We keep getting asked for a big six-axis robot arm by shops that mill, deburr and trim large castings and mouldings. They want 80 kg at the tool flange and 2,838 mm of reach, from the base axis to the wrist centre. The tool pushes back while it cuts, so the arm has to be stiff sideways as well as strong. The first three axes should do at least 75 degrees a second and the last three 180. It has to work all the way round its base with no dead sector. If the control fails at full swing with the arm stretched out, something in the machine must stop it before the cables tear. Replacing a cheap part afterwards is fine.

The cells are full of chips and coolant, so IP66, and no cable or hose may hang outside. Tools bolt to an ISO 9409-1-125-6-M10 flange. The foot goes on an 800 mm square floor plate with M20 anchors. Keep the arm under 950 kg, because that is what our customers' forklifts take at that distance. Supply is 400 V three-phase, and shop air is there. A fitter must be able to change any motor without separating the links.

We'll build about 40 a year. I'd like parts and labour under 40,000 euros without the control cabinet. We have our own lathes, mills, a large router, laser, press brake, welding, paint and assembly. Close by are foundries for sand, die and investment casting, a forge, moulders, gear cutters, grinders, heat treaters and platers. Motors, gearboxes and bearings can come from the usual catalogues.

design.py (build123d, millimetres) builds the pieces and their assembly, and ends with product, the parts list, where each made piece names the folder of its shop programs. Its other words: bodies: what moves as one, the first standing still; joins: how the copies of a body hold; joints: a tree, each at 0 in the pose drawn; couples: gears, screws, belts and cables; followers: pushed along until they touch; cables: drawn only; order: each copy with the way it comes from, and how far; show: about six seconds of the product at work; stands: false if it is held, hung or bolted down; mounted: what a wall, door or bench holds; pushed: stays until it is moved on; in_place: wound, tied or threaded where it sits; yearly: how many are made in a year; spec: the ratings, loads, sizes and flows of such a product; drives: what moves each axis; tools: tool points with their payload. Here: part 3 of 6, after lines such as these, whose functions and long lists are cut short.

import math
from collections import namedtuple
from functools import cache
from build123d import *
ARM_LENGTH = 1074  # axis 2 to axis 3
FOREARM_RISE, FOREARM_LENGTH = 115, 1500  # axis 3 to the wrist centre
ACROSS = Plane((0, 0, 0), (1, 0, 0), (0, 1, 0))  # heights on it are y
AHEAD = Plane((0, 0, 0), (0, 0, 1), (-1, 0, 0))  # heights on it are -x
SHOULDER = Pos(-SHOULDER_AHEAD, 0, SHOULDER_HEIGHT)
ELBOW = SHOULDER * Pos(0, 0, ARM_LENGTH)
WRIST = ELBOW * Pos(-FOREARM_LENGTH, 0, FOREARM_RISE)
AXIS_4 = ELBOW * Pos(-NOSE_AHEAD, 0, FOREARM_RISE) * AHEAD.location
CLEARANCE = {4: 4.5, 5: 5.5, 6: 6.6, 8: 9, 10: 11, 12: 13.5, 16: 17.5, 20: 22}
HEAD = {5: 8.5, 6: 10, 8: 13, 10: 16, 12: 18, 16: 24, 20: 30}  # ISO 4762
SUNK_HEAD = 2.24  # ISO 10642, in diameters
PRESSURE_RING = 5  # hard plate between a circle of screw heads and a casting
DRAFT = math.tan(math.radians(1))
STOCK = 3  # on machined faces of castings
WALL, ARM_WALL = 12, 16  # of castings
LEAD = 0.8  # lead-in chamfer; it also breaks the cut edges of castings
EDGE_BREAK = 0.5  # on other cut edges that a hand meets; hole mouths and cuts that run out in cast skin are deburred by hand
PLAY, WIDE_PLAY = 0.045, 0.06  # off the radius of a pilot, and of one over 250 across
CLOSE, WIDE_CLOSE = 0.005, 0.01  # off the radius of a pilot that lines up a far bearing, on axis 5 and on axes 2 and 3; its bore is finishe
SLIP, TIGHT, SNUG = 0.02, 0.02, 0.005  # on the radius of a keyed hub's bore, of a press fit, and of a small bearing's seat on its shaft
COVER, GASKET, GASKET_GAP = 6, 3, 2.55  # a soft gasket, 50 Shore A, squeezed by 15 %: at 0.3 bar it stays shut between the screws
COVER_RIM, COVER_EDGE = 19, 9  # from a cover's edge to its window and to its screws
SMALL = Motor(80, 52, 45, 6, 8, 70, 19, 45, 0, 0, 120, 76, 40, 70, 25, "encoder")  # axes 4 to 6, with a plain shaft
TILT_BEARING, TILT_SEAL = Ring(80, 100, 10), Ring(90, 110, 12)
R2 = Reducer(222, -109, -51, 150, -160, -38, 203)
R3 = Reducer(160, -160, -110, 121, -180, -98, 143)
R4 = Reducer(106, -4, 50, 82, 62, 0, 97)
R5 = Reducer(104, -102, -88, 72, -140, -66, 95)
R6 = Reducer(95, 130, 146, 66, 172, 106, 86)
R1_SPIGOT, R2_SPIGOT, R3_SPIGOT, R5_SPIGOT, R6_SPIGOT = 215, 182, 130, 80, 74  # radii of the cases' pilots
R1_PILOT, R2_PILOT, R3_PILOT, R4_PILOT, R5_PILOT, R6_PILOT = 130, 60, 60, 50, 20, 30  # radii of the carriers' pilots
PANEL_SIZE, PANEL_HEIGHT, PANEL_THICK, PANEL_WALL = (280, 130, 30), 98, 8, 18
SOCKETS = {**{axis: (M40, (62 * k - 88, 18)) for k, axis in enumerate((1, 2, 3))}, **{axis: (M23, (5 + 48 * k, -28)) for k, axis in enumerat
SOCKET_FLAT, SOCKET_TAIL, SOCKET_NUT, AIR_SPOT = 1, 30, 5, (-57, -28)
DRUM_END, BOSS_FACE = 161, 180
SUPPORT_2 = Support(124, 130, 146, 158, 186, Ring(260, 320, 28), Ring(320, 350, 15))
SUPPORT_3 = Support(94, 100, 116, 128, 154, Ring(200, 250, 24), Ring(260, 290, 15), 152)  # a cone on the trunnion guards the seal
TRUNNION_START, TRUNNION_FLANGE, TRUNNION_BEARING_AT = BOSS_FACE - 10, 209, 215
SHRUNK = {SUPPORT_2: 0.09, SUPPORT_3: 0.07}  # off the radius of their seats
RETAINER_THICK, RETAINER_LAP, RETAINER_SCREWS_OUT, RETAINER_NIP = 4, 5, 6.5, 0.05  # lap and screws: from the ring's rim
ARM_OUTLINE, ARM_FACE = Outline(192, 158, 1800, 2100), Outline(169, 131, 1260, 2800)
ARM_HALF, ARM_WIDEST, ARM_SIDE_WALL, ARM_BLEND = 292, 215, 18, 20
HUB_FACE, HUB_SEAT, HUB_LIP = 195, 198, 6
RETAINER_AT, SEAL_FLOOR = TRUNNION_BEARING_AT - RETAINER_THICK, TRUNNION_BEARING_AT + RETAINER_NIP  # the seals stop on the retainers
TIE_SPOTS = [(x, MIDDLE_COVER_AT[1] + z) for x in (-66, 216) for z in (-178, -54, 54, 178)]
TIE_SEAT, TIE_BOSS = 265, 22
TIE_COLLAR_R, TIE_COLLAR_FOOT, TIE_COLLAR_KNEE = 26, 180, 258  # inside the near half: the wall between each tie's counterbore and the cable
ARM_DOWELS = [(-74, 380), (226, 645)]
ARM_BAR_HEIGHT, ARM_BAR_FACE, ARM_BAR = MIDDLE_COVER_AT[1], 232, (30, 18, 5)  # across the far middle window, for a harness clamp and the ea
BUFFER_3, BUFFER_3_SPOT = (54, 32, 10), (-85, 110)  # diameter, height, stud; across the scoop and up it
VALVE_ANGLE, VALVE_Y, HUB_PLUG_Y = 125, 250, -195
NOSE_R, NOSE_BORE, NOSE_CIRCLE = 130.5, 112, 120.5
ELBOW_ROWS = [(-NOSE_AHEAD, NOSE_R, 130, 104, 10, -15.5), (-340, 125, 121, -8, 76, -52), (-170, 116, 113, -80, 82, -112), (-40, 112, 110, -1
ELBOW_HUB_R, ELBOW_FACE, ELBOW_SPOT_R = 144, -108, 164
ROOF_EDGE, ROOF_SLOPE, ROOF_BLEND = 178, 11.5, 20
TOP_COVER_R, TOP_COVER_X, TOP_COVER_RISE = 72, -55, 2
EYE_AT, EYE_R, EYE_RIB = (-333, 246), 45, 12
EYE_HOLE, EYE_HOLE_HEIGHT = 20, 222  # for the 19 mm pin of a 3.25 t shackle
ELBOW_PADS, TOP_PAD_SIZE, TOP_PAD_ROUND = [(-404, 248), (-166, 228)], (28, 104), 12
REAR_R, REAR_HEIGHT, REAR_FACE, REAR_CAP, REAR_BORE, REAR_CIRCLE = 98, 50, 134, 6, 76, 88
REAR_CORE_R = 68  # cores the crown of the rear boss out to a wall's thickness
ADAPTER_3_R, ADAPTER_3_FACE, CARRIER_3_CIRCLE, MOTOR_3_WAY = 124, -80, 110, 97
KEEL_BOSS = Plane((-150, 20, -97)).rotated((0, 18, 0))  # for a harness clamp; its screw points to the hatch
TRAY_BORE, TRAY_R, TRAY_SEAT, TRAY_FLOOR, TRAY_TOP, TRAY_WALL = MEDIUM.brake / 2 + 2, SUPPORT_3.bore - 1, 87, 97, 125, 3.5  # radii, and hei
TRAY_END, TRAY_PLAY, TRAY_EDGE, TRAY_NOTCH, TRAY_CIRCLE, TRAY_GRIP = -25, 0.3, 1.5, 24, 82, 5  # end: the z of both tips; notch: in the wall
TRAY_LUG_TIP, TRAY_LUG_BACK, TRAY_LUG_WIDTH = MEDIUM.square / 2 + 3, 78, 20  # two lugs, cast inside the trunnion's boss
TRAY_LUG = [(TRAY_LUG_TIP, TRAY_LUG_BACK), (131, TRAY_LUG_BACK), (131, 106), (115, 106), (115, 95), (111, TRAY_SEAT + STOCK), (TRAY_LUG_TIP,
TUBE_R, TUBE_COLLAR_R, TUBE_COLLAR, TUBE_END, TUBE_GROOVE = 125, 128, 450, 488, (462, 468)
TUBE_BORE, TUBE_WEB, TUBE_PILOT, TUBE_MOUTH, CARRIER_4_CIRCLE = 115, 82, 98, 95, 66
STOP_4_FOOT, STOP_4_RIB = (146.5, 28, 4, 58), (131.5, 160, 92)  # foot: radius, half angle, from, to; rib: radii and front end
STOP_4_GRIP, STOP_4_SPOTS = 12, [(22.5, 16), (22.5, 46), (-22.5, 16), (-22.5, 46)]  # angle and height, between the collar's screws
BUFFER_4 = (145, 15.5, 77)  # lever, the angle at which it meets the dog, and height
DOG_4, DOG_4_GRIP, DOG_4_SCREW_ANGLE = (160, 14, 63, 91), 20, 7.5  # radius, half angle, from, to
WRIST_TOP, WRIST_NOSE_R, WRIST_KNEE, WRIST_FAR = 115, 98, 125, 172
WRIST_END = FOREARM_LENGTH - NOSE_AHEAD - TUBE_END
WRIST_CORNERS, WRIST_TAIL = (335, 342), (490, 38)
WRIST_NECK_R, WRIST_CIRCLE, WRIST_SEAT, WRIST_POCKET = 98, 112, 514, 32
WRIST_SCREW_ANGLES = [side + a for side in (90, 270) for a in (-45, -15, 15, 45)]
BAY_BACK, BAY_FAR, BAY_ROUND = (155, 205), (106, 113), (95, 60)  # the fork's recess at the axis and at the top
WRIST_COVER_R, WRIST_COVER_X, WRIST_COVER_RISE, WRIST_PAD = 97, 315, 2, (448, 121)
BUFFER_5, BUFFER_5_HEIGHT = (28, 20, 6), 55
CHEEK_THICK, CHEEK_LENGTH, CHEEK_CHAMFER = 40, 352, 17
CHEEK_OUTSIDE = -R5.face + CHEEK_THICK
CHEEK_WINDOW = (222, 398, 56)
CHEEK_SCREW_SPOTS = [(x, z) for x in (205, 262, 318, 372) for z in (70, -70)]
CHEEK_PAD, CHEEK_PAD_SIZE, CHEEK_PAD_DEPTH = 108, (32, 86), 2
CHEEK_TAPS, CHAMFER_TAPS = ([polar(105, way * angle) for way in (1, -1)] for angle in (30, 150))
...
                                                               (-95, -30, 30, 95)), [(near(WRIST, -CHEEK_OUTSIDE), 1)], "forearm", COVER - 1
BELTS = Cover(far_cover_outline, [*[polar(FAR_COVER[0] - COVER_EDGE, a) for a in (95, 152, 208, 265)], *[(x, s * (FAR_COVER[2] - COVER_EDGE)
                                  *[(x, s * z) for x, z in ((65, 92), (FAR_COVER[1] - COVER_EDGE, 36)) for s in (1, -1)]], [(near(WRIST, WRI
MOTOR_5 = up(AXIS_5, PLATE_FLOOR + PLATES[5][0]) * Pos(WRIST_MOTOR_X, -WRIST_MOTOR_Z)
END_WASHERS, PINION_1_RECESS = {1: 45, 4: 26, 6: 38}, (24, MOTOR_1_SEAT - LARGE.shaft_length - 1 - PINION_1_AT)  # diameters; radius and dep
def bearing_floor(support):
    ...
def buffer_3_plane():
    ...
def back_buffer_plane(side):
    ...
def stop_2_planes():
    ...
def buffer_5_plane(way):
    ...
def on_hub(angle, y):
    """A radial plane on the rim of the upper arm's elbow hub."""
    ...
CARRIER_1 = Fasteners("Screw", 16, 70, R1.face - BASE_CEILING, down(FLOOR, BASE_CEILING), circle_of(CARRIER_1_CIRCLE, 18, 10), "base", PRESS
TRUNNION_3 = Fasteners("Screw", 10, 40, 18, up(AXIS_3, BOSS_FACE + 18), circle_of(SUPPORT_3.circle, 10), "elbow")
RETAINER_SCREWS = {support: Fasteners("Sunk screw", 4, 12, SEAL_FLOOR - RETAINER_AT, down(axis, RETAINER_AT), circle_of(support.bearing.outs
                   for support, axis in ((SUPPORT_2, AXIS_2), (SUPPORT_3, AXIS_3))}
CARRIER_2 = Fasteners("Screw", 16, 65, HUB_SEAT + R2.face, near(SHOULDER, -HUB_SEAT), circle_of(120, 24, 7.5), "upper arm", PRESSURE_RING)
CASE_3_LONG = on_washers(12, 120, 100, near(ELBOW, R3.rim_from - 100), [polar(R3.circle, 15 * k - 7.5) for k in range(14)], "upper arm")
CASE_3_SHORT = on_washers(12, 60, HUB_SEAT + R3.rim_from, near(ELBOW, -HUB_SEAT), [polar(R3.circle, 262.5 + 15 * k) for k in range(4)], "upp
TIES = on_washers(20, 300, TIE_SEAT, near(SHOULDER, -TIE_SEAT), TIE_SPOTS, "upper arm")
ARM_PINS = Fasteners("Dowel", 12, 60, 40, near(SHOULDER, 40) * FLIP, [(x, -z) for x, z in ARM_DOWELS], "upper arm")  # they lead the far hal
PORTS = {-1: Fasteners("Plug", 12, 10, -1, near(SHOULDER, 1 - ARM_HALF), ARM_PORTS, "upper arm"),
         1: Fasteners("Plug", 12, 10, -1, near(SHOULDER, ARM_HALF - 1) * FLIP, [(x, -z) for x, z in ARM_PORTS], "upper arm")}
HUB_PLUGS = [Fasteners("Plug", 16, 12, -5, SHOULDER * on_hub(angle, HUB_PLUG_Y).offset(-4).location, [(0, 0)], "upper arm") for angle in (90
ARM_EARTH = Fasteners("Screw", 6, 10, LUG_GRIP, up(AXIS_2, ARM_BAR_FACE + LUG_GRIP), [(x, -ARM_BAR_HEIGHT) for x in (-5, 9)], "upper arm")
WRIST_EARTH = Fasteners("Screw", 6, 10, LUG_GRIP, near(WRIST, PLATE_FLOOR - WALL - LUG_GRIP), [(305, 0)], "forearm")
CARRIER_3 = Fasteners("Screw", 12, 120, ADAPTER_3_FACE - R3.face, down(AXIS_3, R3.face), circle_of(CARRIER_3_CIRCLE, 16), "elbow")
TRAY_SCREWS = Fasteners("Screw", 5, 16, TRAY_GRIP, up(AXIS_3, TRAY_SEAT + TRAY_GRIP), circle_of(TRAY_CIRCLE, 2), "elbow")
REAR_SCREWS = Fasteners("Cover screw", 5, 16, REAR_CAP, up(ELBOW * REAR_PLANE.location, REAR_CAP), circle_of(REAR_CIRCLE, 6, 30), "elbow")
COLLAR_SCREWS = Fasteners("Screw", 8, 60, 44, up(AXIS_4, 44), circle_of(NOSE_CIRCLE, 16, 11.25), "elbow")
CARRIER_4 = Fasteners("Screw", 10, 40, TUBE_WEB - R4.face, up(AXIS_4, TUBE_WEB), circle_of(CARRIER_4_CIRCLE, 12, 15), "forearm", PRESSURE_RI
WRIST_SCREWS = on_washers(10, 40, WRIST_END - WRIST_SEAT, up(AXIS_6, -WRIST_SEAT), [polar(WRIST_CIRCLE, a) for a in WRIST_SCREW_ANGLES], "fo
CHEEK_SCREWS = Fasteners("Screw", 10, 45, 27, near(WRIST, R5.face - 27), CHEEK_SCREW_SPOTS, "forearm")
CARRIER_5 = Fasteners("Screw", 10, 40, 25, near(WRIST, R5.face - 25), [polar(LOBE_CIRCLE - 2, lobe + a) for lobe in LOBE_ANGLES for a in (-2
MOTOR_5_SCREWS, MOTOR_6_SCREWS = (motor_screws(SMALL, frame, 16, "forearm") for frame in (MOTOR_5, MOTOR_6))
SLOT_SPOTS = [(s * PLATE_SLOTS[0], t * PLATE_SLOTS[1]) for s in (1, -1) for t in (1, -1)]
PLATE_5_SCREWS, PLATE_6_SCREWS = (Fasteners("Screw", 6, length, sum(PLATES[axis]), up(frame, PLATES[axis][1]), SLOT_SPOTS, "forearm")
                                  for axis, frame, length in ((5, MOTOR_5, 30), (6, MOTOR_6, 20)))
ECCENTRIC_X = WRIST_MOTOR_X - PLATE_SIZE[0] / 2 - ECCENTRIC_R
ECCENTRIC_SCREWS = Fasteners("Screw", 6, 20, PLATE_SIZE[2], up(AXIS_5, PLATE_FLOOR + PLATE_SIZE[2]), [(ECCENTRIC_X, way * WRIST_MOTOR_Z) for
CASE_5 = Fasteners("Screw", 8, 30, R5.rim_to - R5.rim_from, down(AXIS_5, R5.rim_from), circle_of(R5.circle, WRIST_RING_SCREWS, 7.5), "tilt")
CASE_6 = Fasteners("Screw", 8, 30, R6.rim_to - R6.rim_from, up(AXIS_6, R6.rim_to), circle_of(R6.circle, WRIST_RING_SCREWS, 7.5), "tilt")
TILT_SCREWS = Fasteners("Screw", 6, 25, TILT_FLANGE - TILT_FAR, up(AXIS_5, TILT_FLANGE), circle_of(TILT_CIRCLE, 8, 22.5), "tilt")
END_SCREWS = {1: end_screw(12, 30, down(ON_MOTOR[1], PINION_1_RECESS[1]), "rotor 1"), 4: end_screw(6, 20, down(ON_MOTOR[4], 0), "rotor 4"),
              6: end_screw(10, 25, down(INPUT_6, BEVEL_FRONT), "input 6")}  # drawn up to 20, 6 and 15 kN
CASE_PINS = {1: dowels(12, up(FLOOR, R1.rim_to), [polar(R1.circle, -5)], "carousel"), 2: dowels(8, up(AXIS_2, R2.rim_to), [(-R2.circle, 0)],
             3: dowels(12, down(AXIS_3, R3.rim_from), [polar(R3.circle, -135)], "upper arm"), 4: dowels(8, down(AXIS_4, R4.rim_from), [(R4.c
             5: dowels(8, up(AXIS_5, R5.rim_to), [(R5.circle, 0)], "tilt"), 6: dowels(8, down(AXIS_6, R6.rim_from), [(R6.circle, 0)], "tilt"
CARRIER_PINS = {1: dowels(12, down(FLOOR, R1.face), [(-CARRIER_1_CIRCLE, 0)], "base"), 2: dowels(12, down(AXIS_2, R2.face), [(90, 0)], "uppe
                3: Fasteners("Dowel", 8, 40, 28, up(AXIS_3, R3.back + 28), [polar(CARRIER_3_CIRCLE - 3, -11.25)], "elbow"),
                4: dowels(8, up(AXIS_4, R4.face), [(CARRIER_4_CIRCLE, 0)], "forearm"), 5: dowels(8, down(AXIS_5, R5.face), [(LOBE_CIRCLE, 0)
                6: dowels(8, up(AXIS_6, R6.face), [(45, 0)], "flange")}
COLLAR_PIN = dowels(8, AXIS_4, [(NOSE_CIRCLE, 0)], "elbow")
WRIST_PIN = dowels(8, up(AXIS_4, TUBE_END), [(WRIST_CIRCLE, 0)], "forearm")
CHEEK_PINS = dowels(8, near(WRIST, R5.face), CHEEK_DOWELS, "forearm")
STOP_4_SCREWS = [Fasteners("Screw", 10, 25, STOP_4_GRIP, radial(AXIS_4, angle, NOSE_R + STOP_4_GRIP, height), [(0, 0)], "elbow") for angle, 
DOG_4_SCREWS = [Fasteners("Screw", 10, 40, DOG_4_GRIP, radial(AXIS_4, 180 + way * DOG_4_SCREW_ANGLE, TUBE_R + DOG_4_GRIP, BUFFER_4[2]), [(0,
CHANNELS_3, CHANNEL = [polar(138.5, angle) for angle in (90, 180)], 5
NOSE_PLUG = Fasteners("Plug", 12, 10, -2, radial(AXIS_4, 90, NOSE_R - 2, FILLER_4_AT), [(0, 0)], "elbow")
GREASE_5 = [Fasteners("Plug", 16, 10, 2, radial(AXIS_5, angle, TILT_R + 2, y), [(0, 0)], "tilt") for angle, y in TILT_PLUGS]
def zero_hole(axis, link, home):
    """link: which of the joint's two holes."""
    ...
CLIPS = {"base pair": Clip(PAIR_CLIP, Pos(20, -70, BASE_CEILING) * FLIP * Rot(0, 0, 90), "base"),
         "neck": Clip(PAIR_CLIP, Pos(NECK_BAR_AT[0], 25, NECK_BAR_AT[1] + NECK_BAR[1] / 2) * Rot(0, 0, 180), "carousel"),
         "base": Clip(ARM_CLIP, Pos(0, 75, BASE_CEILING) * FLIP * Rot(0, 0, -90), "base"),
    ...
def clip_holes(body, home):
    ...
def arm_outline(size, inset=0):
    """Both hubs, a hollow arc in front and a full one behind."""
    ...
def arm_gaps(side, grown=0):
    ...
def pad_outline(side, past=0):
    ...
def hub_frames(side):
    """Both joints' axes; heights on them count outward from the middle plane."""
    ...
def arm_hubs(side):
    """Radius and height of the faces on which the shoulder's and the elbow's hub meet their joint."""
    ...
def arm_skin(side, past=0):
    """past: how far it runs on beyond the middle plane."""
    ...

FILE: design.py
@cache
def arm_room(side):
    """The hollow of a half, with its windows."""
    shoulder, elbow = hub_frames(side)
    ceiling = ARM_HALF - ARM_SIDE_WALL
    with BuildPart() as room:
        blend(*[(arm_outline(ARM_OUTLINE, ARM_WALL + DRAFT * abs(y - ARM_WIDEST)), side_plane(side * y)) for y in (-10, ARM_WIDEST, ARM_HALF)])
        with BuildPart(mode=Mode.INTERSECT):
            blend(*[(arm_outline(ARM_FACE, inset), side_plane(side * y)) for inset, y in ((-76, -11), (-76, ceiling - 75), (-1, ceiling))])
        push(pad_outline(side, 12), PAD_PLANE.offset(5), -5 - ARM_SIDE_WALL, Mode.SUBTRACT)
        for gap in arm_gaps(side, ARM_WALL):
            add(gap, mode=Mode.SUBTRACT)
        if side < 0:
            turn(disc(R3.rim + 2, 150, HUB_SEAT + STOCK), elbow, Mode.SUBTRACT)
            push(flat([(-170, ARM_LENGTH - 36), (170, ARM_LENGTH - 36), (170, ARM_LENGTH + 170), (-170, ARM_LENGTH + 170)]), side_plane(-190), 100, Mode.SUBTRACT)
            turn(disc(R3_SPIGOT - STOCK, 148, ceiling - 1), elbow)
            turn([(0, 148), (R2_PILOT - STOCK, 148), (R2_PILOT - STOCK, HUB_SEAT + STOCK), (146, HUB_SEAT + STOCK), (160, 225), (0, 225)], shoulder)
            turn(disc(20, -34, -8), buffer_3_plane(), Mode.SUBTRACT)
            for x, z in TIE_SPOTS:
                turn([(0, TIE_COLLAR_FOOT), (TIE_COLLAR_R, TIE_COLLAR_KNEE), (TIE_COLLAR_R, ARM_HALF), (0, ARM_HALF)], Plane((x, 0, z), z_dir=(0, side, 0)), Mode.SUBTRACT)
        else:
            for frame, support, taper in ((shoulder, SUPPORT_2, 7), (elbow, SUPPORT_3, 17)):
                seal, race, floor, end = support.seal.outside / 2, support.bearing.outside / 2, bearing_floor(support) - STOCK, bearing_floor(support) + HUB_LIP
                turn([(0, 190), (seal + 17, 190), (seal + 15, 224), (seal + 15 - taper, end), (0, end)], frame, Mode.SUBTRACT)
                turn([(0, 183), (seal - STOCK, 183), (seal - STOCK, SEAL_FLOOR - STOCK), (race - STOCK, SEAL_FLOOR - STOCK), (race - STOCK, floor), (race - HUB_LIP, floor),
                      (race - HUB_LIP, end + 2), (0, end + 2)], frame)
            push(rounded(*ARM_BAR, (ARM_BAR_HEIGHT, ARM_BAR_FACE - ARM_BAR[1] / 2)), AHEAD.offset(-300), 500, Mode.SUBTRACT)
            push(flat([(-66, 280), (216, 280), (216, 345), (-66, 362)]), side_plane(78), ARM_WALL, Mode.SUBTRACT)  # a web stiffens the floor over the stop's rib
        turn(disc(12, -32, -8), back_buffer_plane(side), Mode.SUBTRACT)
        push(FRONT.window() & pad_outline(side, 10), PAD_PLANE.offset(-2 * ARM_SIDE_WALL), ARM_SIDE_WALL)
        columns = [(x, z, 20, ARM_HALF if side < 0 or x < 0 else 55) for x, z in TIE_SPOTS] + [(x, z, 14, 32 if side < 0 else 55) for x, z in ARM_DOWELS]
        for x, z, r, reach in columns:
            push(egg((x, z), r, (x + (30 if x > 0 else -40), z), 22), side_plane(-side * 12), -side * (reach + 12), Mode.SUBTRACT)
        for cover in (LOWER, MIDDLE, UPPER):
            push(cover.window(), side_plane(side * (ceiling - 4)), -side * (ARM_SIDE_WALL + 16))
        push(FRONT.window() & pad_outline(side, 10), PAD_PLANE.offset(-ARM_SIDE_WALL - 6), ARM_SIDE_WALL + 20)
    return room.part

def arm_holes(side):
    k = side > 0
    holes = [hole for cover in (LOWER, MIDDLE, UPPER) for hole in cover.screws[k].tapped(SHOULDER)]
    holes += [hole for hole in FRONT.screws[0].tapped(SHOULDER) if hole.at.Y * side > 0]
    holes += PORTS[side].tapped(SHOULDER, sink=19)
    holes += [tapped(plane.origin, -plane.z_dir, BUFFER_3[2], 17) for plane in (back_buffer_plane(side), *(stop_2_planes() if side > 0 else [buffer_3_plane()]))]
    if side > 0:
        valve = on_hub(VALVE_ANGLE, VALVE_Y)
        holes += [tapped(valve.offset(1).origin, -valve.z_dir, 12, 23, 1.5), zero_hole(2, 1, SHOULDER), zero_hole(3, 1, SHOULDER)]
        holes += [hole for screws in RETAINER_SCREWS.values() for hole in screws.tapped(SHOULDER)]
        return holes + TIES.tapped(SHOULDER) + clip_holes("upper arm", SHOULDER) + ARM_EARTH.tapped(SHOULDER)
    holes += TIES.clear(SHOULDER, 0, TIE_SEAT / 2 + 5) + [hole._replace(along=-hole.along) for hole in TIES.clear(SHOULDER, TIE_SEAT, TIE_SEAT / 2 + 5)]
    holes += [Drilling(Vector(x, R3.rim_from, ARM_LENGTH + z), Vector(0, -1, 0), CHANNEL, R3.rim_from - HUB_PLUG_Y) for x, z in CHANNELS_3]
    holes += [hole._replace(depth=24) for plug in HUB_PLUGS for hole in plug.tapped(SHOULDER, sink=32)]
    return holes + CARRIER_2.clear(SHOULDER) + CASE_3_LONG.clear(SHOULDER) + CASE_3_SHORT.clear(SHOULDER)


def arm_dowel_holes(side):
    return ARM_PINS.reamed(SHOULDER, -side, CLOSE)[:1 if side > 0 else 2]


def arm_dowel_slot():
    return ARM_PINS.slot(SHOULDER, play=CLOSE)


def arm_counterbores():
    return TIES.sunk(SHOULDER, ARM_HALF - TIE_SEAT), CASE_3_LONG.sunk(SHOULDER, ARM_HALF + R3.rim_from - CASE_3_LONG.grip), CASE_3_SHORT.sunk(SHOULDER, 5)


SHOULDER_SPOT_R, R3_SPIGOT_DEPTH = 136, 20


def make_arm_half(side):
    shoulder, elbow = hub_frames(side)
    with BuildPart() as half:
        add(arm_skin(side))
        add(arm_room(side), mode=Mode.SUBTRACT)
        if side < 0:
            turn(seat(R2_PILOT, -R2.face, HUB_SEAT + 1), shoulder, Mode.SUBTRACT)
            turn(disc(SHOULDER_SPOT_R, HUB_SEAT, HUB_SEAT + 5), shoulder, Mode.SUBTRACT)
            turn(seat(R3_SPIGOT, -R3.rim_from, R3_SPIGOT_DEPTH - R3.rim_from), elbow, Mode.SUBTRACT)
            for counterbores in arm_counterbores():
                sink(counterbores)
            for pin in (CARRIER_PINS[2], CASE_PINS[3]):
                push(*pin.slot(SHOULDER), Mode.SUBTRACT)
        else:
            for frame, support in ((shoulder, SUPPORT_2), (elbow, SUPPORT_3)):
                turn(seat(support.seal.outside / 2, HUB_FACE, SEAL_FLOOR), frame, Mode.SUBTRACT)
                turn(seat(support.bearing.outside / 2 - SHRUNK[support], SEAL_FLOOR, bearing_floor(support)), frame, Mode.SUBTRACT)
            push(*arm_dowel_slot(), Mode.SUBTRACT)
        for frame, (r, face) in zip(hub_frames(side), arm_hubs(side)):
            turn(rim_break(r, face, 1), frame, Mode.SUBTRACT)
        drill(arm_holes(side) + arm_dowel_holes(side))
    return half.part


def make_near_arm_half():
    return make_arm_half(-1)


def make_far_arm_half():
    return make_arm_half(1)


def retainer_face(support):
    return round_face(support.seal.outside / 2 - 0.5) - round_face(support.bearing.outside / 2 - RETAINER_LAP)


def retainer_holes(support):
    screws = RETAINER_SCREWS[support]
    return [hole._replace(sink=SUNK_HEAD * screws.d) for hole in screws.clear(up(screws.plane, -RETAINER_THICK))]


def make_retainer(support):
    """Clamps a roller bearing's outer ring in the far half"""
    with BuildPart() as retainer:
        push(retainer_face(support), Plane.XY, RETAINER_THICK)
        drill(retainer_holes(support))
    return retainer.part


def make_shoulder_retainer():
    return make_retainer(SUPPORT_2)


def make_elbow_retainer():
    return make_retainer(SUPPORT_3)


# ---------------------------------------------------------------- elbow housing

NOSE = Plane(ELBOW.inverse() * AXIS_4)


def elbow_section(row, inset=0):
    """Round above the forearm's axis, flat-sided below it."""
    _, waist, bilge, bilge_z, keel, keel_z = row
    waist, bilge, keel_z, top = waist - inset, bilge - inset, keel_z + inset, NOSE_R - inset
    rise = keel_z + 0.04 * keel
    corner = (keel + (bilge - keel) * math.sqrt(0.5), bilge_z - (bilge_z - rise) * math.sqrt(0.5))
    with BuildSketch() as sketch:
        with BuildLine():
            EllipticalCenterArc((0, FOREARM_RISE), waist, top, start_angle=0, arc_size=180)
            for s in (1, -1):
                Line((s * waist, FOREARM_RISE), (s * bilge, bilge_z))
                ThreePointArc((s * bilge, bilge_z), (s * corner[0], corner[1]), (s * keel, rise))
                Line((s * keel, rise), (0, keel_z))
        make_face()
    return sketch.sketch


def above_roof(sunk=0):
    def outline(drop):
        z = ROOF_EDGE - sunk - drop
        return flat([(-420, z + 420 * math.tan(math.radians(ROOF_SLOPE))), (0, z), (120, z - 104), (120, 300), (-420, 300)])
    return [(outline(1.5 * DRAFT * abs(y)), side_plane(y)) for y in (-150, 0, 150)]


def top_pad(x):
    """A pad for fittings, with round ends and drafted across the arm."""
    half, length = TOP_PAD_SIZE[0] / 2, TOP_PAD_SIZE[1] / 2
    middle = half + 2 * DRAFT * length
    with BuildSketch() as sketch:
        Polygon((x + middle, 0), (x + half, length), (x - half, length), (x - middle, 0), (x - half, -length), (x + half, -length), align=None)
        fillet([corner for corner in sketch.vertices() if corner.Y], TOP_PAD_ROUND)
    return sketch.sketch


def eye_frames():
    return [Plane((EYE_AT[0], 0, EYE_AT[1]), (0, 0, 1), (0, way, 0)) for way in (1, -1)]


@cache
def elbow_skin():
    with BuildPart() as skin:
        blend(*[(elbow_section(row), Plane.YZ.offset(row[0])) for row in ELBOW_ROWS])
        blend(*above_roof(), mode=Mode.SUBTRACT)
        fillet(skin.edges(Select.NEW), ROOF_BLEND)
        turn([(0, ELBOW_FACE - STOCK), (ELBOW_HUB_R - 2, ELBOW_FACE - STOCK), (ELBOW_HUB_R, 0), (ELBOW_HUB_R - 2, 105), (SUPPORT_3.boss + 3, 116), (SUPPORT_3.boss, BOSS_FACE),
              (0, BOSS_FACE)], ACROSS)
        turn(disc(REAR_R, -REAR_FACE + 20, 0), REAR_PLANE)
        turn(disc(TOP_COVER_R, -10, 0), HATCH.plane(ELBOW))
        for frame in eye_frames():  # room for a shackle on both sides of the lifting eye
            turn([(0, EYE_RIB), (EYE_R - 1.5, EYE_RIB), (EYE_R, EYE_RIB + 1.5), (EYE_R + 3, 140), (0, 140)], frame, Mode.SUBTRACT)
        for x, top in ELBOW_PADS:
            push(top_pad(x), Plane.XY.offset(top), -34)
    return skin.part


@cache
def nose_plug_holes():
    return NOSE_PLUG.tapped(ELBOW, through=NOSE_R - NOSE_BORE - NOSE_PLUG.grip - 1)


def elbow_room():
    """The hollow for motors 3 and 4"""
    with BuildPart() as room:
        blend(*[(elbow_section(row, WALL - 1), Plane.YZ.offset(row[0])) for row in ELBOW_ROWS])
        blend(*above_roof(WALL + 2), mode=Mode.SUBTRACT)
        turn(disc(ELBOW_HUB_R - WALL - 2, -60, 98), ACROSS)
        turn(disc(REAR_CORE_R, -REAR_FACE + 20, -WALL), Plane(Pos(0, 0, REAR_R - WALL - REAR_CORE_R) * REAR_PLANE.location))
        turn(disc(150, -5, -5 - 26), NOSE.offset(5), Mode.SUBTRACT)
        turn([(0, -130), (ELBOW_SPOT_R + 8, -130), (ELBOW_SPOT_R + 8, -96), (134, -92), (128, -48), (0, -48)], ACROSS, Mode.SUBTRACT)
        turn(disc(TOP_COVER_R + 2, -19, 0), HATCH.plane(ELBOW), Mode.SUBTRACT)
        turn(disc(REAR_R - 1, -19, 0), REAR_PLANE, Mode.SUBTRACT)  # keeps the rear cap's holes blind
        push(rounded(20, TOP_PAD_SIZE[1], 4, (ELBOW_PADS[0][0], 0)), Plane.XY.offset(ELBOW_PADS[0][1] - 20), 20, Mode.SUBTRACT)  # and the front pad's
        turn([(0, -150), (EYE_R + WALL + 2, -150), (EYE_R + WALL - 1, 0), (EYE_R + WALL + 2, 150), (0, 150)], eye_frames()[0], Mode.SUBTRACT)
        turn([(0, -130), (ADAPTER_3_R - STOCK, -130), (ADAPTER_3_R - STOCK, ADAPTER_3_FACE - STOCK), (MOTOR_3_WAY, ADAPTER_3_FACE - STOCK), (MOTOR_3_WAY, 90), (114, 96), (114, 140),
              (SUPPORT_3.bore + 2, 150), (SUPPORT_3.bore + 2, BOSS_FACE + 12), (0, BOSS_FACE + 12)], ACROSS)
        turn([(0, 0), (13, 0), (19, -18), (0, -18)], KEEL_BOSS, Mode.SUBTRACT)
        for way in (1, -1):
            push(flat([(way * x, y) for x, y in TRAY_LUG]), Plane.XY.offset(-TRAY_LUG_WIDTH / 2), TRAY_LUG_WIDTH, Mode.SUBTRACT)
        for hole in nose_plug_holes():
            turn(disc(13, 0, hole.depth), Plane(hole.at, z_dir=hole.along), Mode.SUBTRACT)
        turn(disc(NOSE_BORE - STOCK, -70, 12), NOSE)
        turn(disc(REAR_BORE - STOCK, -70, 12), REAR_PLANE)
        turn(disc(ADAPTER_3_R - STOCK, ADAPTER_3_FACE - STOCK, -48, MOTOR_3_WAY), ACROSS, Mode.SUBTRACT)  # ring for the carrier screws
        turn(disc(TOP_COVER_R - COVER_RIM, -30, 12), HATCH.plane(ELBOW))
    return room.part


def elbow_holes():
    pads = [tapped((x, y, top), (0, 0, -1), 8, 9) for x, top in ELBOW_PADS for y in (-40, -20, 0, 20, 40)]
    eye = Drilling(Vector(EYE_AT[0], -EYE_RIB, EYE_HOLE_HEIGHT), Vector(0, 1, 0), EYE_HOLE, 2 * EYE_RIB + 1)
    located = [*COLLAR_PIN.reamed(ELBOW, 1), zero_hole(3, 0, ELBOW)]
    screws = [hole for group in (CARRIER_3, TRUNNION_3, COLLAR_SCREWS, REAR_SCREWS, HATCH.screws[0]) for hole in group.tapped(ELBOW)]
    harness = CLIPS["keel"].screw.tapped(ELBOW) + TRAY_SCREWS.tapped(ELBOW, TRAY_SEAT - TRAY_LUG_BACK)
    return pads + screws + harness + nose_plug_holes() + located + [eye]


def elbow_dowel_slot():
    return CARRIER_PINS[3].slot(ELBOW, ADAPTER_3_FACE - R3.back)


NOSE_BORE_DEPTH, REAR_BORE_DEPTH = 62, 11


def make_elbow_housing():
    with BuildPart() as housing:
        add(elbow_skin())
        add(elbow_room(), mode=Mode.SUBTRACT)
        turn(disc(ELBOW_SPOT_R, ELBOW_FACE - 20, ELBOW_FACE), ACROSS, Mode.SUBTRACT)
        turn(seat(ADAPTER_3_R, ELBOW_FACE, ADAPTER_3_FACE), ACROSS, Mode.SUBTRACT)
        turn(seat(SUPPORT_3.pilot, BOSS_FACE, TRUNNION_START - 3), ACROSS, Mode.SUBTRACT)
        turn(disc(TRAY_R + TRAY_PLAY, TRAY_SEAT, TRAY_FLOOR), ACROSS, Mode.SUBTRACT)
        turn(seat(NOSE_BORE, 0, -NOSE_BORE_DEPTH), NOSE, Mode.SUBTRACT)
        turn(disc(REAR_R + 1, 0, 20), REAR_PLANE, Mode.SUBTRACT)
        turn(seat(REAR_BORE, 0, -REAR_BORE_DEPTH), REAR_PLANE, Mode.SUBTRACT)
        push(*elbow_dowel_slot(), Mode.SUBTRACT)
        drill(elbow_holes())
    return housing.part


# ---------------------------------------------------------------- forearm tube

TUBE_OUTSIDE = [(TUBE_R - LEAD, R4.face), (TUBE_R, R4.face + LEAD), (TUBE_R, TUBE_COLLAR), (TUBE_COLLAR_R, TUBE_COLLAR + 3), (TUBE_COLLAR_R, TUBE_END - LEAD),
                (TUBE_COLLAR_R - LEAD, TUBE_END)]
TUBE_WAY = R4_PILOT - STOCK  # radius of the cored way through the web
TUBE_ROOM = [(0, R4.face - 10), (TUBE_WAY, R4.face - 10), (TUBE_WAY, TUBE_WEB + STOCK), (TUBE_BORE - 14, TUBE_WEB + STOCK), (TUBE_BORE, TUBE_WEB + 20), (TUBE_BORE, TUBE_END - 55),
             (TUBE_MOUTH, TUBE_END - 30), (TUBE_MOUTH, TUBE_END + 10), (0, TUBE_END + 10)]
TUBE_SPOT_R, TUBE_PILOT_DEPTH = 77, 9


def tube_holes():
    web = [hole._replace(along=-hole.along) for hole in CARRIER_4.clear(AXIS_4, CARRIER_4.grip, CARRIER_4.grip + 0.5)]
    dog = [hole for screw in DOG_4_SCREWS for hole in screw.tapped(AXIS_4)]
    return web + WRIST_SCREWS.tapped(AXIS_4) + WRIST_PIN.reamed(AXIS_4, 1) + dog + [zero_hole(4, 1, AXIS_4)]


def make_forearm_tube():
    with BuildPart() as tube:
        turn([(0, R4.face), *TUBE_OUTSIDE, (0, TUBE_END)])
        turn(TUBE_ROOM, mode=Mode.SUBTRACT)
        turn(disc(TUBE_COLLAR_R + 1, *TUBE_GROOVE, TUBE_R), mode=Mode.SUBTRACT)
        chamfer(tube.edges(Select.NEW).filter_by(GeomType.CIRCLE), EDGE_BREAK)
        turn(seat(R4_PILOT, R4.face, TUBE_WEB + 1), mode=Mode.SUBTRACT)
        turn(seat(TUBE_PILOT, TUBE_END, TUBE_END - TUBE_PILOT_DEPTH), mode=Mode.SUBTRACT)
        turn(disc(TUBE_SPOT_R, TUBE_WEB, TUBE_WEB + 5), mode=Mode.SUBTRACT)
        push(*CARRIER_PINS[4].slot(AXIS_4), Mode.SUBTRACT)
        drill(tube_holes())
    return tube.part


# ---------------------------------------------------------------- hard stop of axis 4

def buffer_4_plane(way):
    """The seat of a buffer, which meets the dog squarely."""
    lever, angle, height = BUFFER_4
    x, y = tuple(Vector(lever, -BUFFER_5[1]).rotate(Axis.Z, angle))[:2]
    out_x, out_y = polar(1, 90 + angle)
    return Plane((x, way * y, height), z_dir=(out_x, way * out_y, 0))


def stop_4_rib():
    seat_at, (inner, outer, _) = buffer_4_plane(1).origin, STOP_4_RIB
    return flat(mirrored([(r, seat_at.Y + (r - seat_at.X) * math.tan(math.radians(BUFFER_4[1]))) for r in (inner, outer)]))


def stop_4_holes(screws, depth):
    """Clearance holes, and counterbores that start 1 outside the piece."""
    return [hole for screw in screws for hole in screw.clear(AXIS_4)], [hole for screw in screws for hole in screw.sunk(AXIS_4, depth + 1)]


def make_forearm_stop():
    """It stands on the collar and reaches forward over the tube, with a buffer on each side."""
    (outside, half, low, high), front = STOP_4_FOOT, STOP_4_RIB[2]
    clear, counterbores = stop_4_holes(STOP_4_SCREWS, outside - NOSE_R - STOP_4_GRIP)
    studs = [tapped(plane.origin, -plane.z_dir, BUFFER_5[2], 10) for plane in (buffer_4_plane(1), buffer_4_plane(-1))]
    with BuildPart() as stop:
        push(sector(NOSE_R, outside, half), Plane.XY.offset(low), high - low)
        push(stop_4_rib(), Plane.XY.offset(low), front - low)
        chamfer(stop.faces().sort_by(Axis.Z)[-1].edges(), EDGE_BREAK)
        sink(counterbores)
        drill(clear + studs)
    return stop.part


def make_forearm_dog():
    outside, half, low, high = DOG_4
    clear, counterbores = stop_4_holes(DOG_4_SCREWS, outside - TUBE_R - DOG_4_GRIP)
    with BuildPart() as dog:
        push(sector(TUBE_R, outside, half), Plane.XY.rotated((0, 0, 180)).offset(low), high - low)
        rear, *_, front = dog.faces().sort_by(Axis.Z)
        chamfer([*rear.edges(), *front.edges()], EDGE_BREAK)
        sink(counterbores)
        drill(clear)
    return dog.part


# ---------------------------------------------------------------- wrist body

BEHIND = Plane.YZ  # heights on it are x
WRIST_SPIGOT = 7


def wrist_side(inset=0):
    """The body seen from the side: round at axis 5, rising to its full height."""
    r, top = WRIST_NOSE_R - inset, WRIST_TOP - inset
    lean = math.degrees(math.atan2(top, WRIST_KNEE) + math.acos(r / math.hypot(top, WRIST_KNEE)))
    x, z = polar(r, lean)
    with BuildSketch() as sketch:
        with BuildLine():
            ThreePointArc((x, z), (-r, 0), (x, -z))
            Polyline((x, -z), (WRIST_KNEE, -top), (420, -top), (520, 16 - top), (520, top - 16), (420, top), (WRIST_KNEE, top), (x, z))
        make_face()
    return sketch.sketch


def wrist_plan(z, inset=0, stock=0):
    """The body seen from above. Both long sides are machined; stock is what they carry as cast."""
    (near_x, far_x), (tail_x, tail_y) = WRIST_CORNERS, WRIST_TAIL
    shift = 2 * DRAFT * (WRIST_TOP - abs(z)) - inset * 1.6
    extra = stock + bool(stock) * DRAFT * (WRIST_TOP - abs(z)) - inset
    tail = [(near_x + shift, R5.face + inset), (tail_x + shift, -tail_y), (tail_x + shift, tail_y), (far_x + shift, WRIST_FAR - inset)]
    if stock:
        tail = [(near_x + shift - 0.5, R5.face - extra), *tail, (far_x + shift - 0.5, WRIST_FAR + extra)]
    return flat([(-120, R5.face - extra), *tail, (-120, WRIST_FAR + extra)])


def bay_plan(z, grown=0):
    """The recess in which the tilt housing swings."""
    back, far = (a + (b - a) * abs(z) / WRIST_TOP + grown for a, b in (BAY_BACK, BAY_FAR))
    with BuildSketch() as sketch:
        Polygon((-200, R5.face - 10 - grown), (back, R5.face - 10 - grown), (back, far), (-200, far), align=None)
        for k, r in ((-1, BAY_ROUND[0]), (0, BAY_ROUND[1])):
            corners = [v for v in sketch.vertices() if abs(v.X - back) < 1e-6]
            fillet(sorted(corners, key=lambda v: v.Y)[k], r + grown)
    return sketch.sketch


def bay(grown=0):
    return [(bay_plan(z, grown), Plane.XY.offset(z)) for z in (-WRIST_TOP - 10, 0, WRIST_TOP + 10)]


def cheek_boss_frame():
    return ACROSS.shift_origin((CHEEK_LENGTH, 0, 0))


def wrist_pad_outline():
    return rounded(TOP_PAD_SIZE[0], 90, 10, (WRIST_PAD[0], 0))


@cache
def wrist_skin(stock=0):
    with BuildPart() as skin:
        blend(*[(wrist_plan(z, 0, stock), Plane.XY.offset(z)) for z in (-WRIST_TOP - 1, 0, WRIST_TOP + 1)])
        push(wrist_side(), side_plane(200), 400, Mode.INTERSECT)
        for way in (1, -1):  # the far side's top and bottom edges fall away
            push(flat([(WRIST_FAR - 7, way * (WRIST_TOP + 1)), (WRIST_FAR + 13, way * (WRIST_TOP - 19)), (WRIST_FAR + 13, way * (WRIST_TOP + 1))]), Plane.YZ, 400, Mode.SUBTRACT)
        blend(*bay(), mode=Mode.SUBTRACT)
        turn(disc(WRIST_TOP - 7, R5.face, -30), cheek_boss_frame())
        turn([(0, TILT_BOSS_FACE), (TILT_BOSS_R - 6, TILT_BOSS_FACE), (TILT_BOSS_R, TILT_BOSS_FACE + 6), (TILT_BOSS_R, BELT_FLOOR), (0, BELT_FLOOR)], ACROSS)
        turn([(0, 400), (WRIST_NECK_R, 400), (WRIST_NECK_R, WRIST_END - 42), (TUBE_COLLAR_R - 1, WRIST_END - 8), (TUBE_COLLAR_R - 1, WRIST_END), (0, WRIST_END)], BEHIND)
        push(round_face(WRIST_COVER_R, (WRIST_COVER_X, 0)), Plane.XY.offset(WRIST_TOP - 1), WRIST_COVER_RISE + 1)
        push(wrist_pad_outline(), Plane.XY.offset(WRIST_PAD[1]), -22, taper=-3)
        push(rounded(*FORK_PAD, FORK_PAD_AT), Plane.XY.offset(FORK_PAD_TOP), -50, taper=-1.1)
    return skin.part


MOTOR_WAY = (90, 2 * WRIST_MOTOR_Z + SMALL.square + 4, 6)  # opening for motors 5 and 6


def plate_floors():
    """The floors under the motor plates and under their eccentrics."""
    first, last = WRIST_MOTOR_X - PLATE_SIZE[0] / 2 - PLATE_TRAVEL - 1, FAR_COVER[1] - COVER_RIM
    return [rounded(last - first, 2 * (FAR_COVER[2] - COVER_RIM), FAR_COVER[3] - COVER_RIM, ((first + last) / 2, 0)),
            rounded(4 * ECCENTRIC_R, 2 * (WRIST_MOTOR_Z + ECCENTRIC_R + PLATE_TRAVEL + 2), 12, (ECCENTRIC_X + 6, 0))]


@cache
def wrist_room():
    """The motor room and the belt room"""
    with BuildPart() as room:
        push(wrist_plan(WRIST_TOP, WALL - 2), Plane.XY.offset(-WRIST_TOP), 2 * WRIST_TOP)
        push(wrist_side(WALL - 1), side_plane(PLATE_FLOOR - WALL), PLATE_FLOOR - WALL - R5.face - 26, Mode.INTERSECT)
        blend(*bay(WALL - 1), mode=Mode.SUBTRACT)
        turn(disc(WRIST_TOP - 7 - WALL, R5.face + 28, -40), cheek_boss_frame())
        turn(disc(WRIST_NECK_R - WALL, 390, WRIST_END + 20), BEHIND)
        turn(disc(WRIST_COVER_R + 2, WRIST_TOP - 16, WRIST_TOP), Plane.XY.shift_origin((WRIST_COVER_X, 0, 0)), Mode.SUBTRACT)
        turn(disc(WRIST_COVER_R - COVER_RIM, 80, WRIST_TOP + 12), Plane.XY.shift_origin((WRIST_COVER_X, 0, 0)))
        for way in (1, -1):
            turn(disc(11, -21, 0), buffer_5_plane(way), Mode.SUBTRACT)
        for spot in CHEEK_SCREW_SPOTS:
            push(round_face(11, spot), side_plane(R5.face + 31), 31, Mode.SUBTRACT)  # keeps the cheek's holes blind
        push(oval(*CHEEK_WINDOW), side_plane(R5.face + 35), 47)
        push(rounded(*MOTOR_WAY, (WRIST_MOTOR_X, 0)), side_plane(BELT_FLOOR + 2), 40)
        push(BELTS.window(), side_plane(WRIST_FAR + 12), WRIST_FAR + 12 - BELT_FLOOR)
        for floor in plate_floors():
            push(floor, side_plane(BELT_FLOOR + 1), BELT_FLOOR + 1 - PLATE_FLOOR - STOCK)
        turn(disc(TILT_BEARING.outside / 2 - 4, TILT_BOSS_FACE - 12, BELT_FLOOR + 2), ACROSS)
    return room.part


def wrist_pockets():
    """The pockets for the flange screws, each with the side that it is milled from: (face in x and z, y of its floor)."""
    spots = [polar(WRIST_CIRCLE, a) for a in WRIST_SCREW_ANGLES]
    return [(rounded(36, WRIST_POCKET, 5.5, (WRIST_SEAT - 18, z)), y - math.copysign(11, y)) for z, y in spots]


def wrist_holes():
    pad = [tapped((WRIST_PAD[0], y, WRIST_PAD[1]), (0, 0, -1), 8, 9) for y in (-28, 0, 28)]
    pad += [tapped((FORK_PAD_AT[0] + x, FORK_PAD_AT[1] - 3, FORK_PAD_TOP), (0, 0, -1), 5, 8) for x in (-9, 9)]
    buffers = [tapped(buffer_5_plane(way).origin, -buffer_5_plane(way).z_dir, BUFFER_5[2], 10) for way in (1, -1)]
    flange = [hole._replace(along=-hole.along) for hole in WRIST_SCREWS.clear(WRIST, WRIST_SCREWS.grip, WRIST_SCREWS.grip + 0.5)]
    plates = [hole for group in (PLATE_5_SCREWS, PLATE_6_SCREWS, ECCENTRIC_SCREWS) for hole in group.tapped(WRIST, through=WALL + 1)]
    screws = [hole for group in (CHEEK_SCREWS, WRIST_EARTH, TOP.screws[0], BELTS.screws[0]) for hole in group.tapped(WRIST)]
    return pad + buffers + flange + plates + WRIST_PIN.reamed(WRIST, -1) + screws + clip_holes("forearm", WRIST)


def cheek_dowel_holes(side):
    return CHEEK_PINS.reamed(WRIST, side, CLOSE)[:2 if side > 0 else 1]


def cheek_dowel_slot():
    return CHEEK_PINS.slot(WRIST, play=CLOSE)


def make_wrist_body():
    with BuildPart() as body:
        add(wrist_skin())
        turn(broken(disc(TUBE_PILOT - PLAY, WRIST_END - 1, WRIST_END + WRIST_SPIGOT), [2]), BEHIND)
        add(wrist_room(), mode=Mode.SUBTRACT)
        turn(seat(TILT_SEAL.outside / 2, TILT_BOSS_FACE, TILT_SEAL_AT + TILT_SEAL.width), ACROSS, Mode.SUBTRACT)
        turn(seat(TILT_BEARING.outside / 2 - TIGHT, TILT_SEAL_AT + TILT_SEAL.width, TILT_BEARING_AT + TILT_BEARING.width), ACROSS, Mode.SUBTRACT)
        for floor in plate_floors():
            push(floor, side_plane(BELT_FLOOR), BELT_FLOOR - PLATE_FLOOR, Mode.SUBTRACT)
        for face, y in wrist_pockets():
            push(face, side_plane(y), -math.copysign(135 - abs(y), y), Mode.SUBTRACT)
        drill(wrist_holes() + cheek_dowel_holes(1))
    return body.part

# ---------------------------------------------------------------- tilt housing

@cache
def tilt_skin():
    with BuildPart() as skin:
        turn([(0, R5.rim_to), (R5.rim, R5.rim_to), (R5.rim, -62), (TILT_R, -50), (TILT_R, 28), (TILT_FLANGE_R + 1, TILT_FAR), (0, TILT_FAR)], ACROSS)
        turn([(0, 10), (TILT_FAR - 8, 10), (TILT_BARREL_R, 72), (TILT_BARREL_R, R5.rim), (R6.rim, R5.rim + 4), (R6.rim, R6.rim_from), (0, R6.rim_from)], AHEAD)
    return skin.part


@cache
def tilt_room():
    """The room for the bevel gears"""
    with BuildPart() as room:
        turn([(0, -100), (R5_SPIGOT - STOCK, -100), (R5_SPIGOT - STOCK, -60), (TILT_R - 11, -48), (TILT_R - 11, 22), (64, 49), (TILT_PILOT - STOCK, 49), (TILT_PILOT - STOCK, TILT_FAR + 12),
              (0, TILT_FAR + 12)], ACROSS)
        turn([(0, 20), (42, 20), (63, 97), (R6_SPIGOT - STOCK, 101), (R6_SPIGOT - STOCK, R6.rim_from + 12), (0, R6.rim_from + 12)], AHEAD)
    return room.part


TILT_PILOT_FLOOR = 47


def tilt_holes():
    plugs = [hole for plug in GREASE_5 for hole in plug.tapped(WRIST, through=WALL)]
    located = [zero_hole(5, 1, WRIST), zero_hole(6, 0, WRIST)]
    return CASE_5.tapped(WRIST) + CASE_6.tapped(WRIST) + TILT_SCREWS.tapped(WRIST) + plugs + located


def make_tilt_housing():
    with BuildPart() as housing:
        add(tilt_skin())
        add(tilt_room(), mode=Mode.SUBTRACT)
        turn(seat(R5_SPIGOT, R5.rim_to, R5.back + 2), ACROSS, Mode.SUBTRACT)
        turn(disc(TILT_FLANGE_R + 2, TILT_FAR, TILT_R), ACROSS, Mode.SUBTRACT)
        turn(seat(TILT_PILOT, TILT_FAR, TILT_PILOT_FLOOR), ACROSS, Mode.SUBTRACT)
        turn(seat(R6_SPIGOT, R6.rim_from, R6.back - 4), AHEAD, Mode.SUBTRACT)
        for axis in (5, 6):
            push(*CASE_PINS[axis].slot(WRIST), Mode.SUBTRACT)
        drill(tilt_holes())
    return housing.part


# ---------------------------------------------------------------- wrist cheek and motor plates

def lobe_outline(grown=0):
    """Three lobes on a hub, one over each group of screws."""
    with BuildSketch() as sketch:
        Circle(LOBE_HUB + grown)
        for angle in LOBE_ANGLES:
            SlotArc(CenterArc((0, 0), LOBE_CIRCLE, angle - LOBE_SWEEP, 2 * LOBE_SWEEP, mode=Mode.PRIVATE), LOBE_WIDTH + 2 * grown)
            Rectangle(LOBE_CIRCLE, LOBE_HUB + 2 * grown, rotation=angle, align=(Align.MIN, Align.CENTER))
    return sketch.sketch


def cheek_outline(inset=0):
    return oval(-WRIST_TOP, CHEEK_LENGTH + WRIST_TOP, WRIST_TOP, inset)


def cheek_pad_outline():
    return rounded(*CHEEK_PAD_SIZE, 14, (CHEEK_PAD, 0))


def cheek_holes():
    pad = [tapped((CHEEK_PAD, CHEEK_PAD_DEPTH - CHEEK_OUTSIDE, z), (0, 1, 0), 8, 12) for z in (-26, 0, 26)]
    nose = [tapped((x, sunk - CHEEK_OUTSIDE, z), (0, 1, 0), 6, 12) for spots, sunk in ((CHEEK_TAPS, 0), (CHAMFER_TAPS, CHEEK_SPOT_FACE[1])) for x, z in spots]
    return pad + nose + DARK.screws[0].tapped(WRIST) + CHEEK_SCREWS.clear(WRIST) + CARRIER_5.clear(WRIST) + [zero_hole(5, 0, WRIST)]


def cheek_spot_faces():
    return [Drilling(Vector(x, -CHEEK_OUTSIDE, z), Vector(0, 1, 0), *CHEEK_SPOT_FACE) for x, z in CHAMFER_TAPS]


def cheek_counterbores():
    return [hole for group in (CHEEK_SCREWS, CARRIER_5) for hole in group.sunk(WRIST, CHEEK_THICK - group.grip)]


def make_wrist_cheek():
    outside = side_plane(-CHEEK_OUTSIDE)
    with BuildPart() as cheek:
        push(cheek_outline(), outside, -CHEEK_THICK)
        chamfer(cheek.faces().sort_by(Axis.Y)[0].edges(), CHEEK_CHAMFER)
        chamfer(cheek.faces().sort_by(Axis.Y)[-1].edges(), EDGE_BREAK)
        push(oval(*CHEEK_WINDOW), outside, -CHEEK_THICK, Mode.SUBTRACT)
        push(lobe_recess(), outside, -LOBE_DEPTH, Mode.SUBTRACT)
        push(cheek_pad_outline(), outside, -CHEEK_PAD_DEPTH, Mode.SUBTRACT)
        turn(seat(R5_PILOT, R5.face, -CHEEK_OUTSIDE), ACROSS, Mode.SUBTRACT)
        turn(seat(R5_PILOT, LOBE_DEPTH - CHEEK_OUTSIDE, R5.face), ACROSS, Mode.SUBTRACT)
        for slot in (CARRIER_PINS[5].slot(WRIST), cheek_dowel_slot()):
            push(*slot, Mode.SUBTRACT)
        sink(cheek_counterbores() + cheek_spot_faces())
        drill(cheek_holes() + cheek_dowel_holes(-1))
    return cheek.part


def lobe_recess():
    return lobe_outline(0.3)


def lobed_cap_face():
    return lobe_outline() - round_face(R5_PILOT + 0.2)


def make_lobed_cap():
    with BuildPart() as cap:
        push(lobed_cap_face(), Plane.XY, LOBE_DEPTH)
    return cap.part


BUTTON = broken([(0, -12), (R5_PILOT - 0.05, -12), (R5_PILOT - 0.05, LOBE_DEPTH), (BUTTON_R - 2, LOBE_DEPTH), (BUTTON_R - 2, LOBE_DEPTH + 1.2), (BUTTON_R, LOBE_DEPTH + 1.2),
                 (BUTTON_R, LOBE_DEPTH + 4), (0, LOBE_DEPTH + 4)], [1, 6])
BUTTON_GROOVE = (R5_PILOT, -6)  # it slides in and its O-ring holds it; a blade goes under its rim


def make_cap_button():
    with BuildPart() as button:
        turn(BUTTON)
        turn(groove(*BUTTON_GROOVE), mode=Mode.SUBTRACT)
    return button.part


def plate_outline():
    return rounded(*PLATE_SIZE[:2], 12)


def plate_slots():
    return [oval(x - PLATE_TRAVEL - CLEARANCE[6] / 2, x + PLATE_TRAVEL + CLEARANCE[6] / 2, CLEARANCE[6] / 2).moved(Pos(0, y)) for x, y in SLOT_SPOTS]


def plate_holes(axis):
    return MOTOR_5_SCREWS.tapped(MOTOR_5, PLATES[axis][1])


def plate_channel():
    return rounded(SMALL.square + 2, PLATE_SIZE[1] + 30, 11)


def make_plate(axis):
    """Slides on its slots to tension the belt"""
    legs, web = PLATES[axis]
    with BuildPart() as plate:
        push(plate_outline(), Plane.XY.offset(-legs), legs + web)
        if legs:
            push(plate_channel(), Plane.XY, -legs, Mode.SUBTRACT)
        turn(seat(SMALL.pilot / 2, 0, web), mode=Mode.SUBTRACT)
        for slot in plate_slots():
            push(slot, Plane.XY.offset(-legs), legs + web, Mode.SUBTRACT)
        drill(plate_holes(axis))
    return plate.part


def make_raised_motor_plate():
    return make_plate(5)


def make_motor_plate():
    return make_plate(6)


# ---------------------------------------------------------------- pressure rings under the carriers' screws, and washers on the shafts' ends

def pressure_ring_face(screws):
    r, half = math.hypot(*screws.spots[0]), 0.625 * HEAD[screws.d]
    with BuildSketch() as sketch:
        Circle(r + half)
        Circle(r - half, mode=Mode.SUBTRACT)
        with Locations(*screws.spots):
            Circle(CLEARANCE[screws.d] / 2, mode=Mode.SUBTRACT)
    return sketch.sketch


def make_pressure_ring(screws):
    with BuildPart() as ring:
        push(pressure_ring_face(screws), Plane.XY, PRESSURE_RING)
    return ring.part


def make_pressure_ring_1():
    return make_pressure_ring(CARRIER_1)


def make_pressure_ring_2():
    return make_pressure_ring(CARRIER_2)


def make_pressure_ring_4():
    return make_pressure_ring(CARRIER_4)


def end_washer_face(axis):
    return round_face(END_WASHERS[axis] / 2) - round_face(CLEARANCE[END_SCREWS[axis].d] / 2)


def make_end_washer(axis):
    with BuildPart() as washer:
        push(end_washer_face(axis), Plane.XY, PRESSURE_RING)
    return washer.part


def make_end_washer_1():
    return make_end_washer(1)


def make_end_washer_4():
    return make_end_washer(4)


def make_end_washer_6():
    return make_end_washer(6)


# ---------------------------------------------------------------- flat covers and their gaskets

def cover_face(cover, *openings):
    with BuildSketch() as sketch:
        add(cover.outline(0))
        with Locations(*cover.spots):
            Circle(CLEARANCE[5] / 2, mode=Mode.SUBTRACT)
        for opening in openings:
            add(opening, mode=Mode.SUBTRACT)
    return sketch.sketch


def make_cover(cover):
    with BuildPart() as plate:
        push(cover_face(cover), Plane.XY, cover.thick)
        for way in cover.routed_sides():
            chamfer(plate.faces().sort_by(Axis.Z)[-1 if way > 0 else 0].outer_wire().edges(), EDGE_BREAK)
    return plate.part


def make_gasket(cover):
    with BuildPart() as gasket:
        push(cover_face(cover, cover.window()), Plane.XY, GASKET)
    return gasket.part


def socket_section(plug, at=(0, 0), play=0):
    """A socket's thread, with the flat that clocks its key."""
    r = plug.thread / 2 + play
    with BuildSketch() as sketch:
        with Locations(at):
            Circle(r)
        with Locations((at[0], at[1] + r)):
            Rectangle(2 * r, 2 * SOCKET_FLAT, mode=Mode.SUBTRACT)
    return sketch.sketch


def panel_face():
    return PANEL.outline(0) - [socket_section(plug, spot, 0.15) for plug, spot in SOCKETS.values()]


def panel_holes():
    top, inward = Vector(0, 0, PANEL_THICK), (0, 0, -1)
    screws = [Drilling(top + spot, Vector(inward), CLEARANCE[5], PANEL_THICK + 1) for spot in PANEL.spots]
    return [tapped(top + AIR_SPOT, inward, 10, PANEL_THICK, 1), *screws]


def make_connector_panel():
    with BuildPart() as panel:
        push(panel_face(), Plane.XY, PANEL_THICK)
        drill(panel_holes())
    return panel.part


def make_panel_gasket():
    return make_gasket(PANEL)


def make_floor_cover():
    return make_cover(BOTTOM)


def make_floor_gasket():
    return make_gasket(BOTTOM)


def make_tower_lid():
    return make_cover(LID)


def make_tower_gasket():
    return make_gasket(LID)


def make_front_cover():
    return make_cover(FRONT)


def make_front_gasket():
    return make_gasket(FRONT)


def make_shoulder_cover():
    return make_cover(LOWER)


def make_shoulder_gasket():
    return make_gasket(LOWER)


def make_middle_cover():
    return make_cover(MIDDLE)


def make_middle_gasket():
    return make_gasket(MIDDLE)


def make_elbow_cover():
    return make_cover(UPPER)


def make_elbow_gasket():
    return make_gasket(UPPER)


def make_elbow_hatch():
    return make_cover(HATCH)


def make_hatch_gasket():
    return make_gasket(HATCH)


def make_wrist_top_cover():
    return make_cover(TOP)


def make_wrist_top_gasket():
    return make_gasket(TOP)


def make_wrist_side_cover():
    return make_cover(DARK)


def make_wrist_side_gasket():
    return make_gasket(DARK)


def make_belt_cover():
    return make_cover(BELTS)


def make_belt_gasket():
    return make_gasket(BELTS)
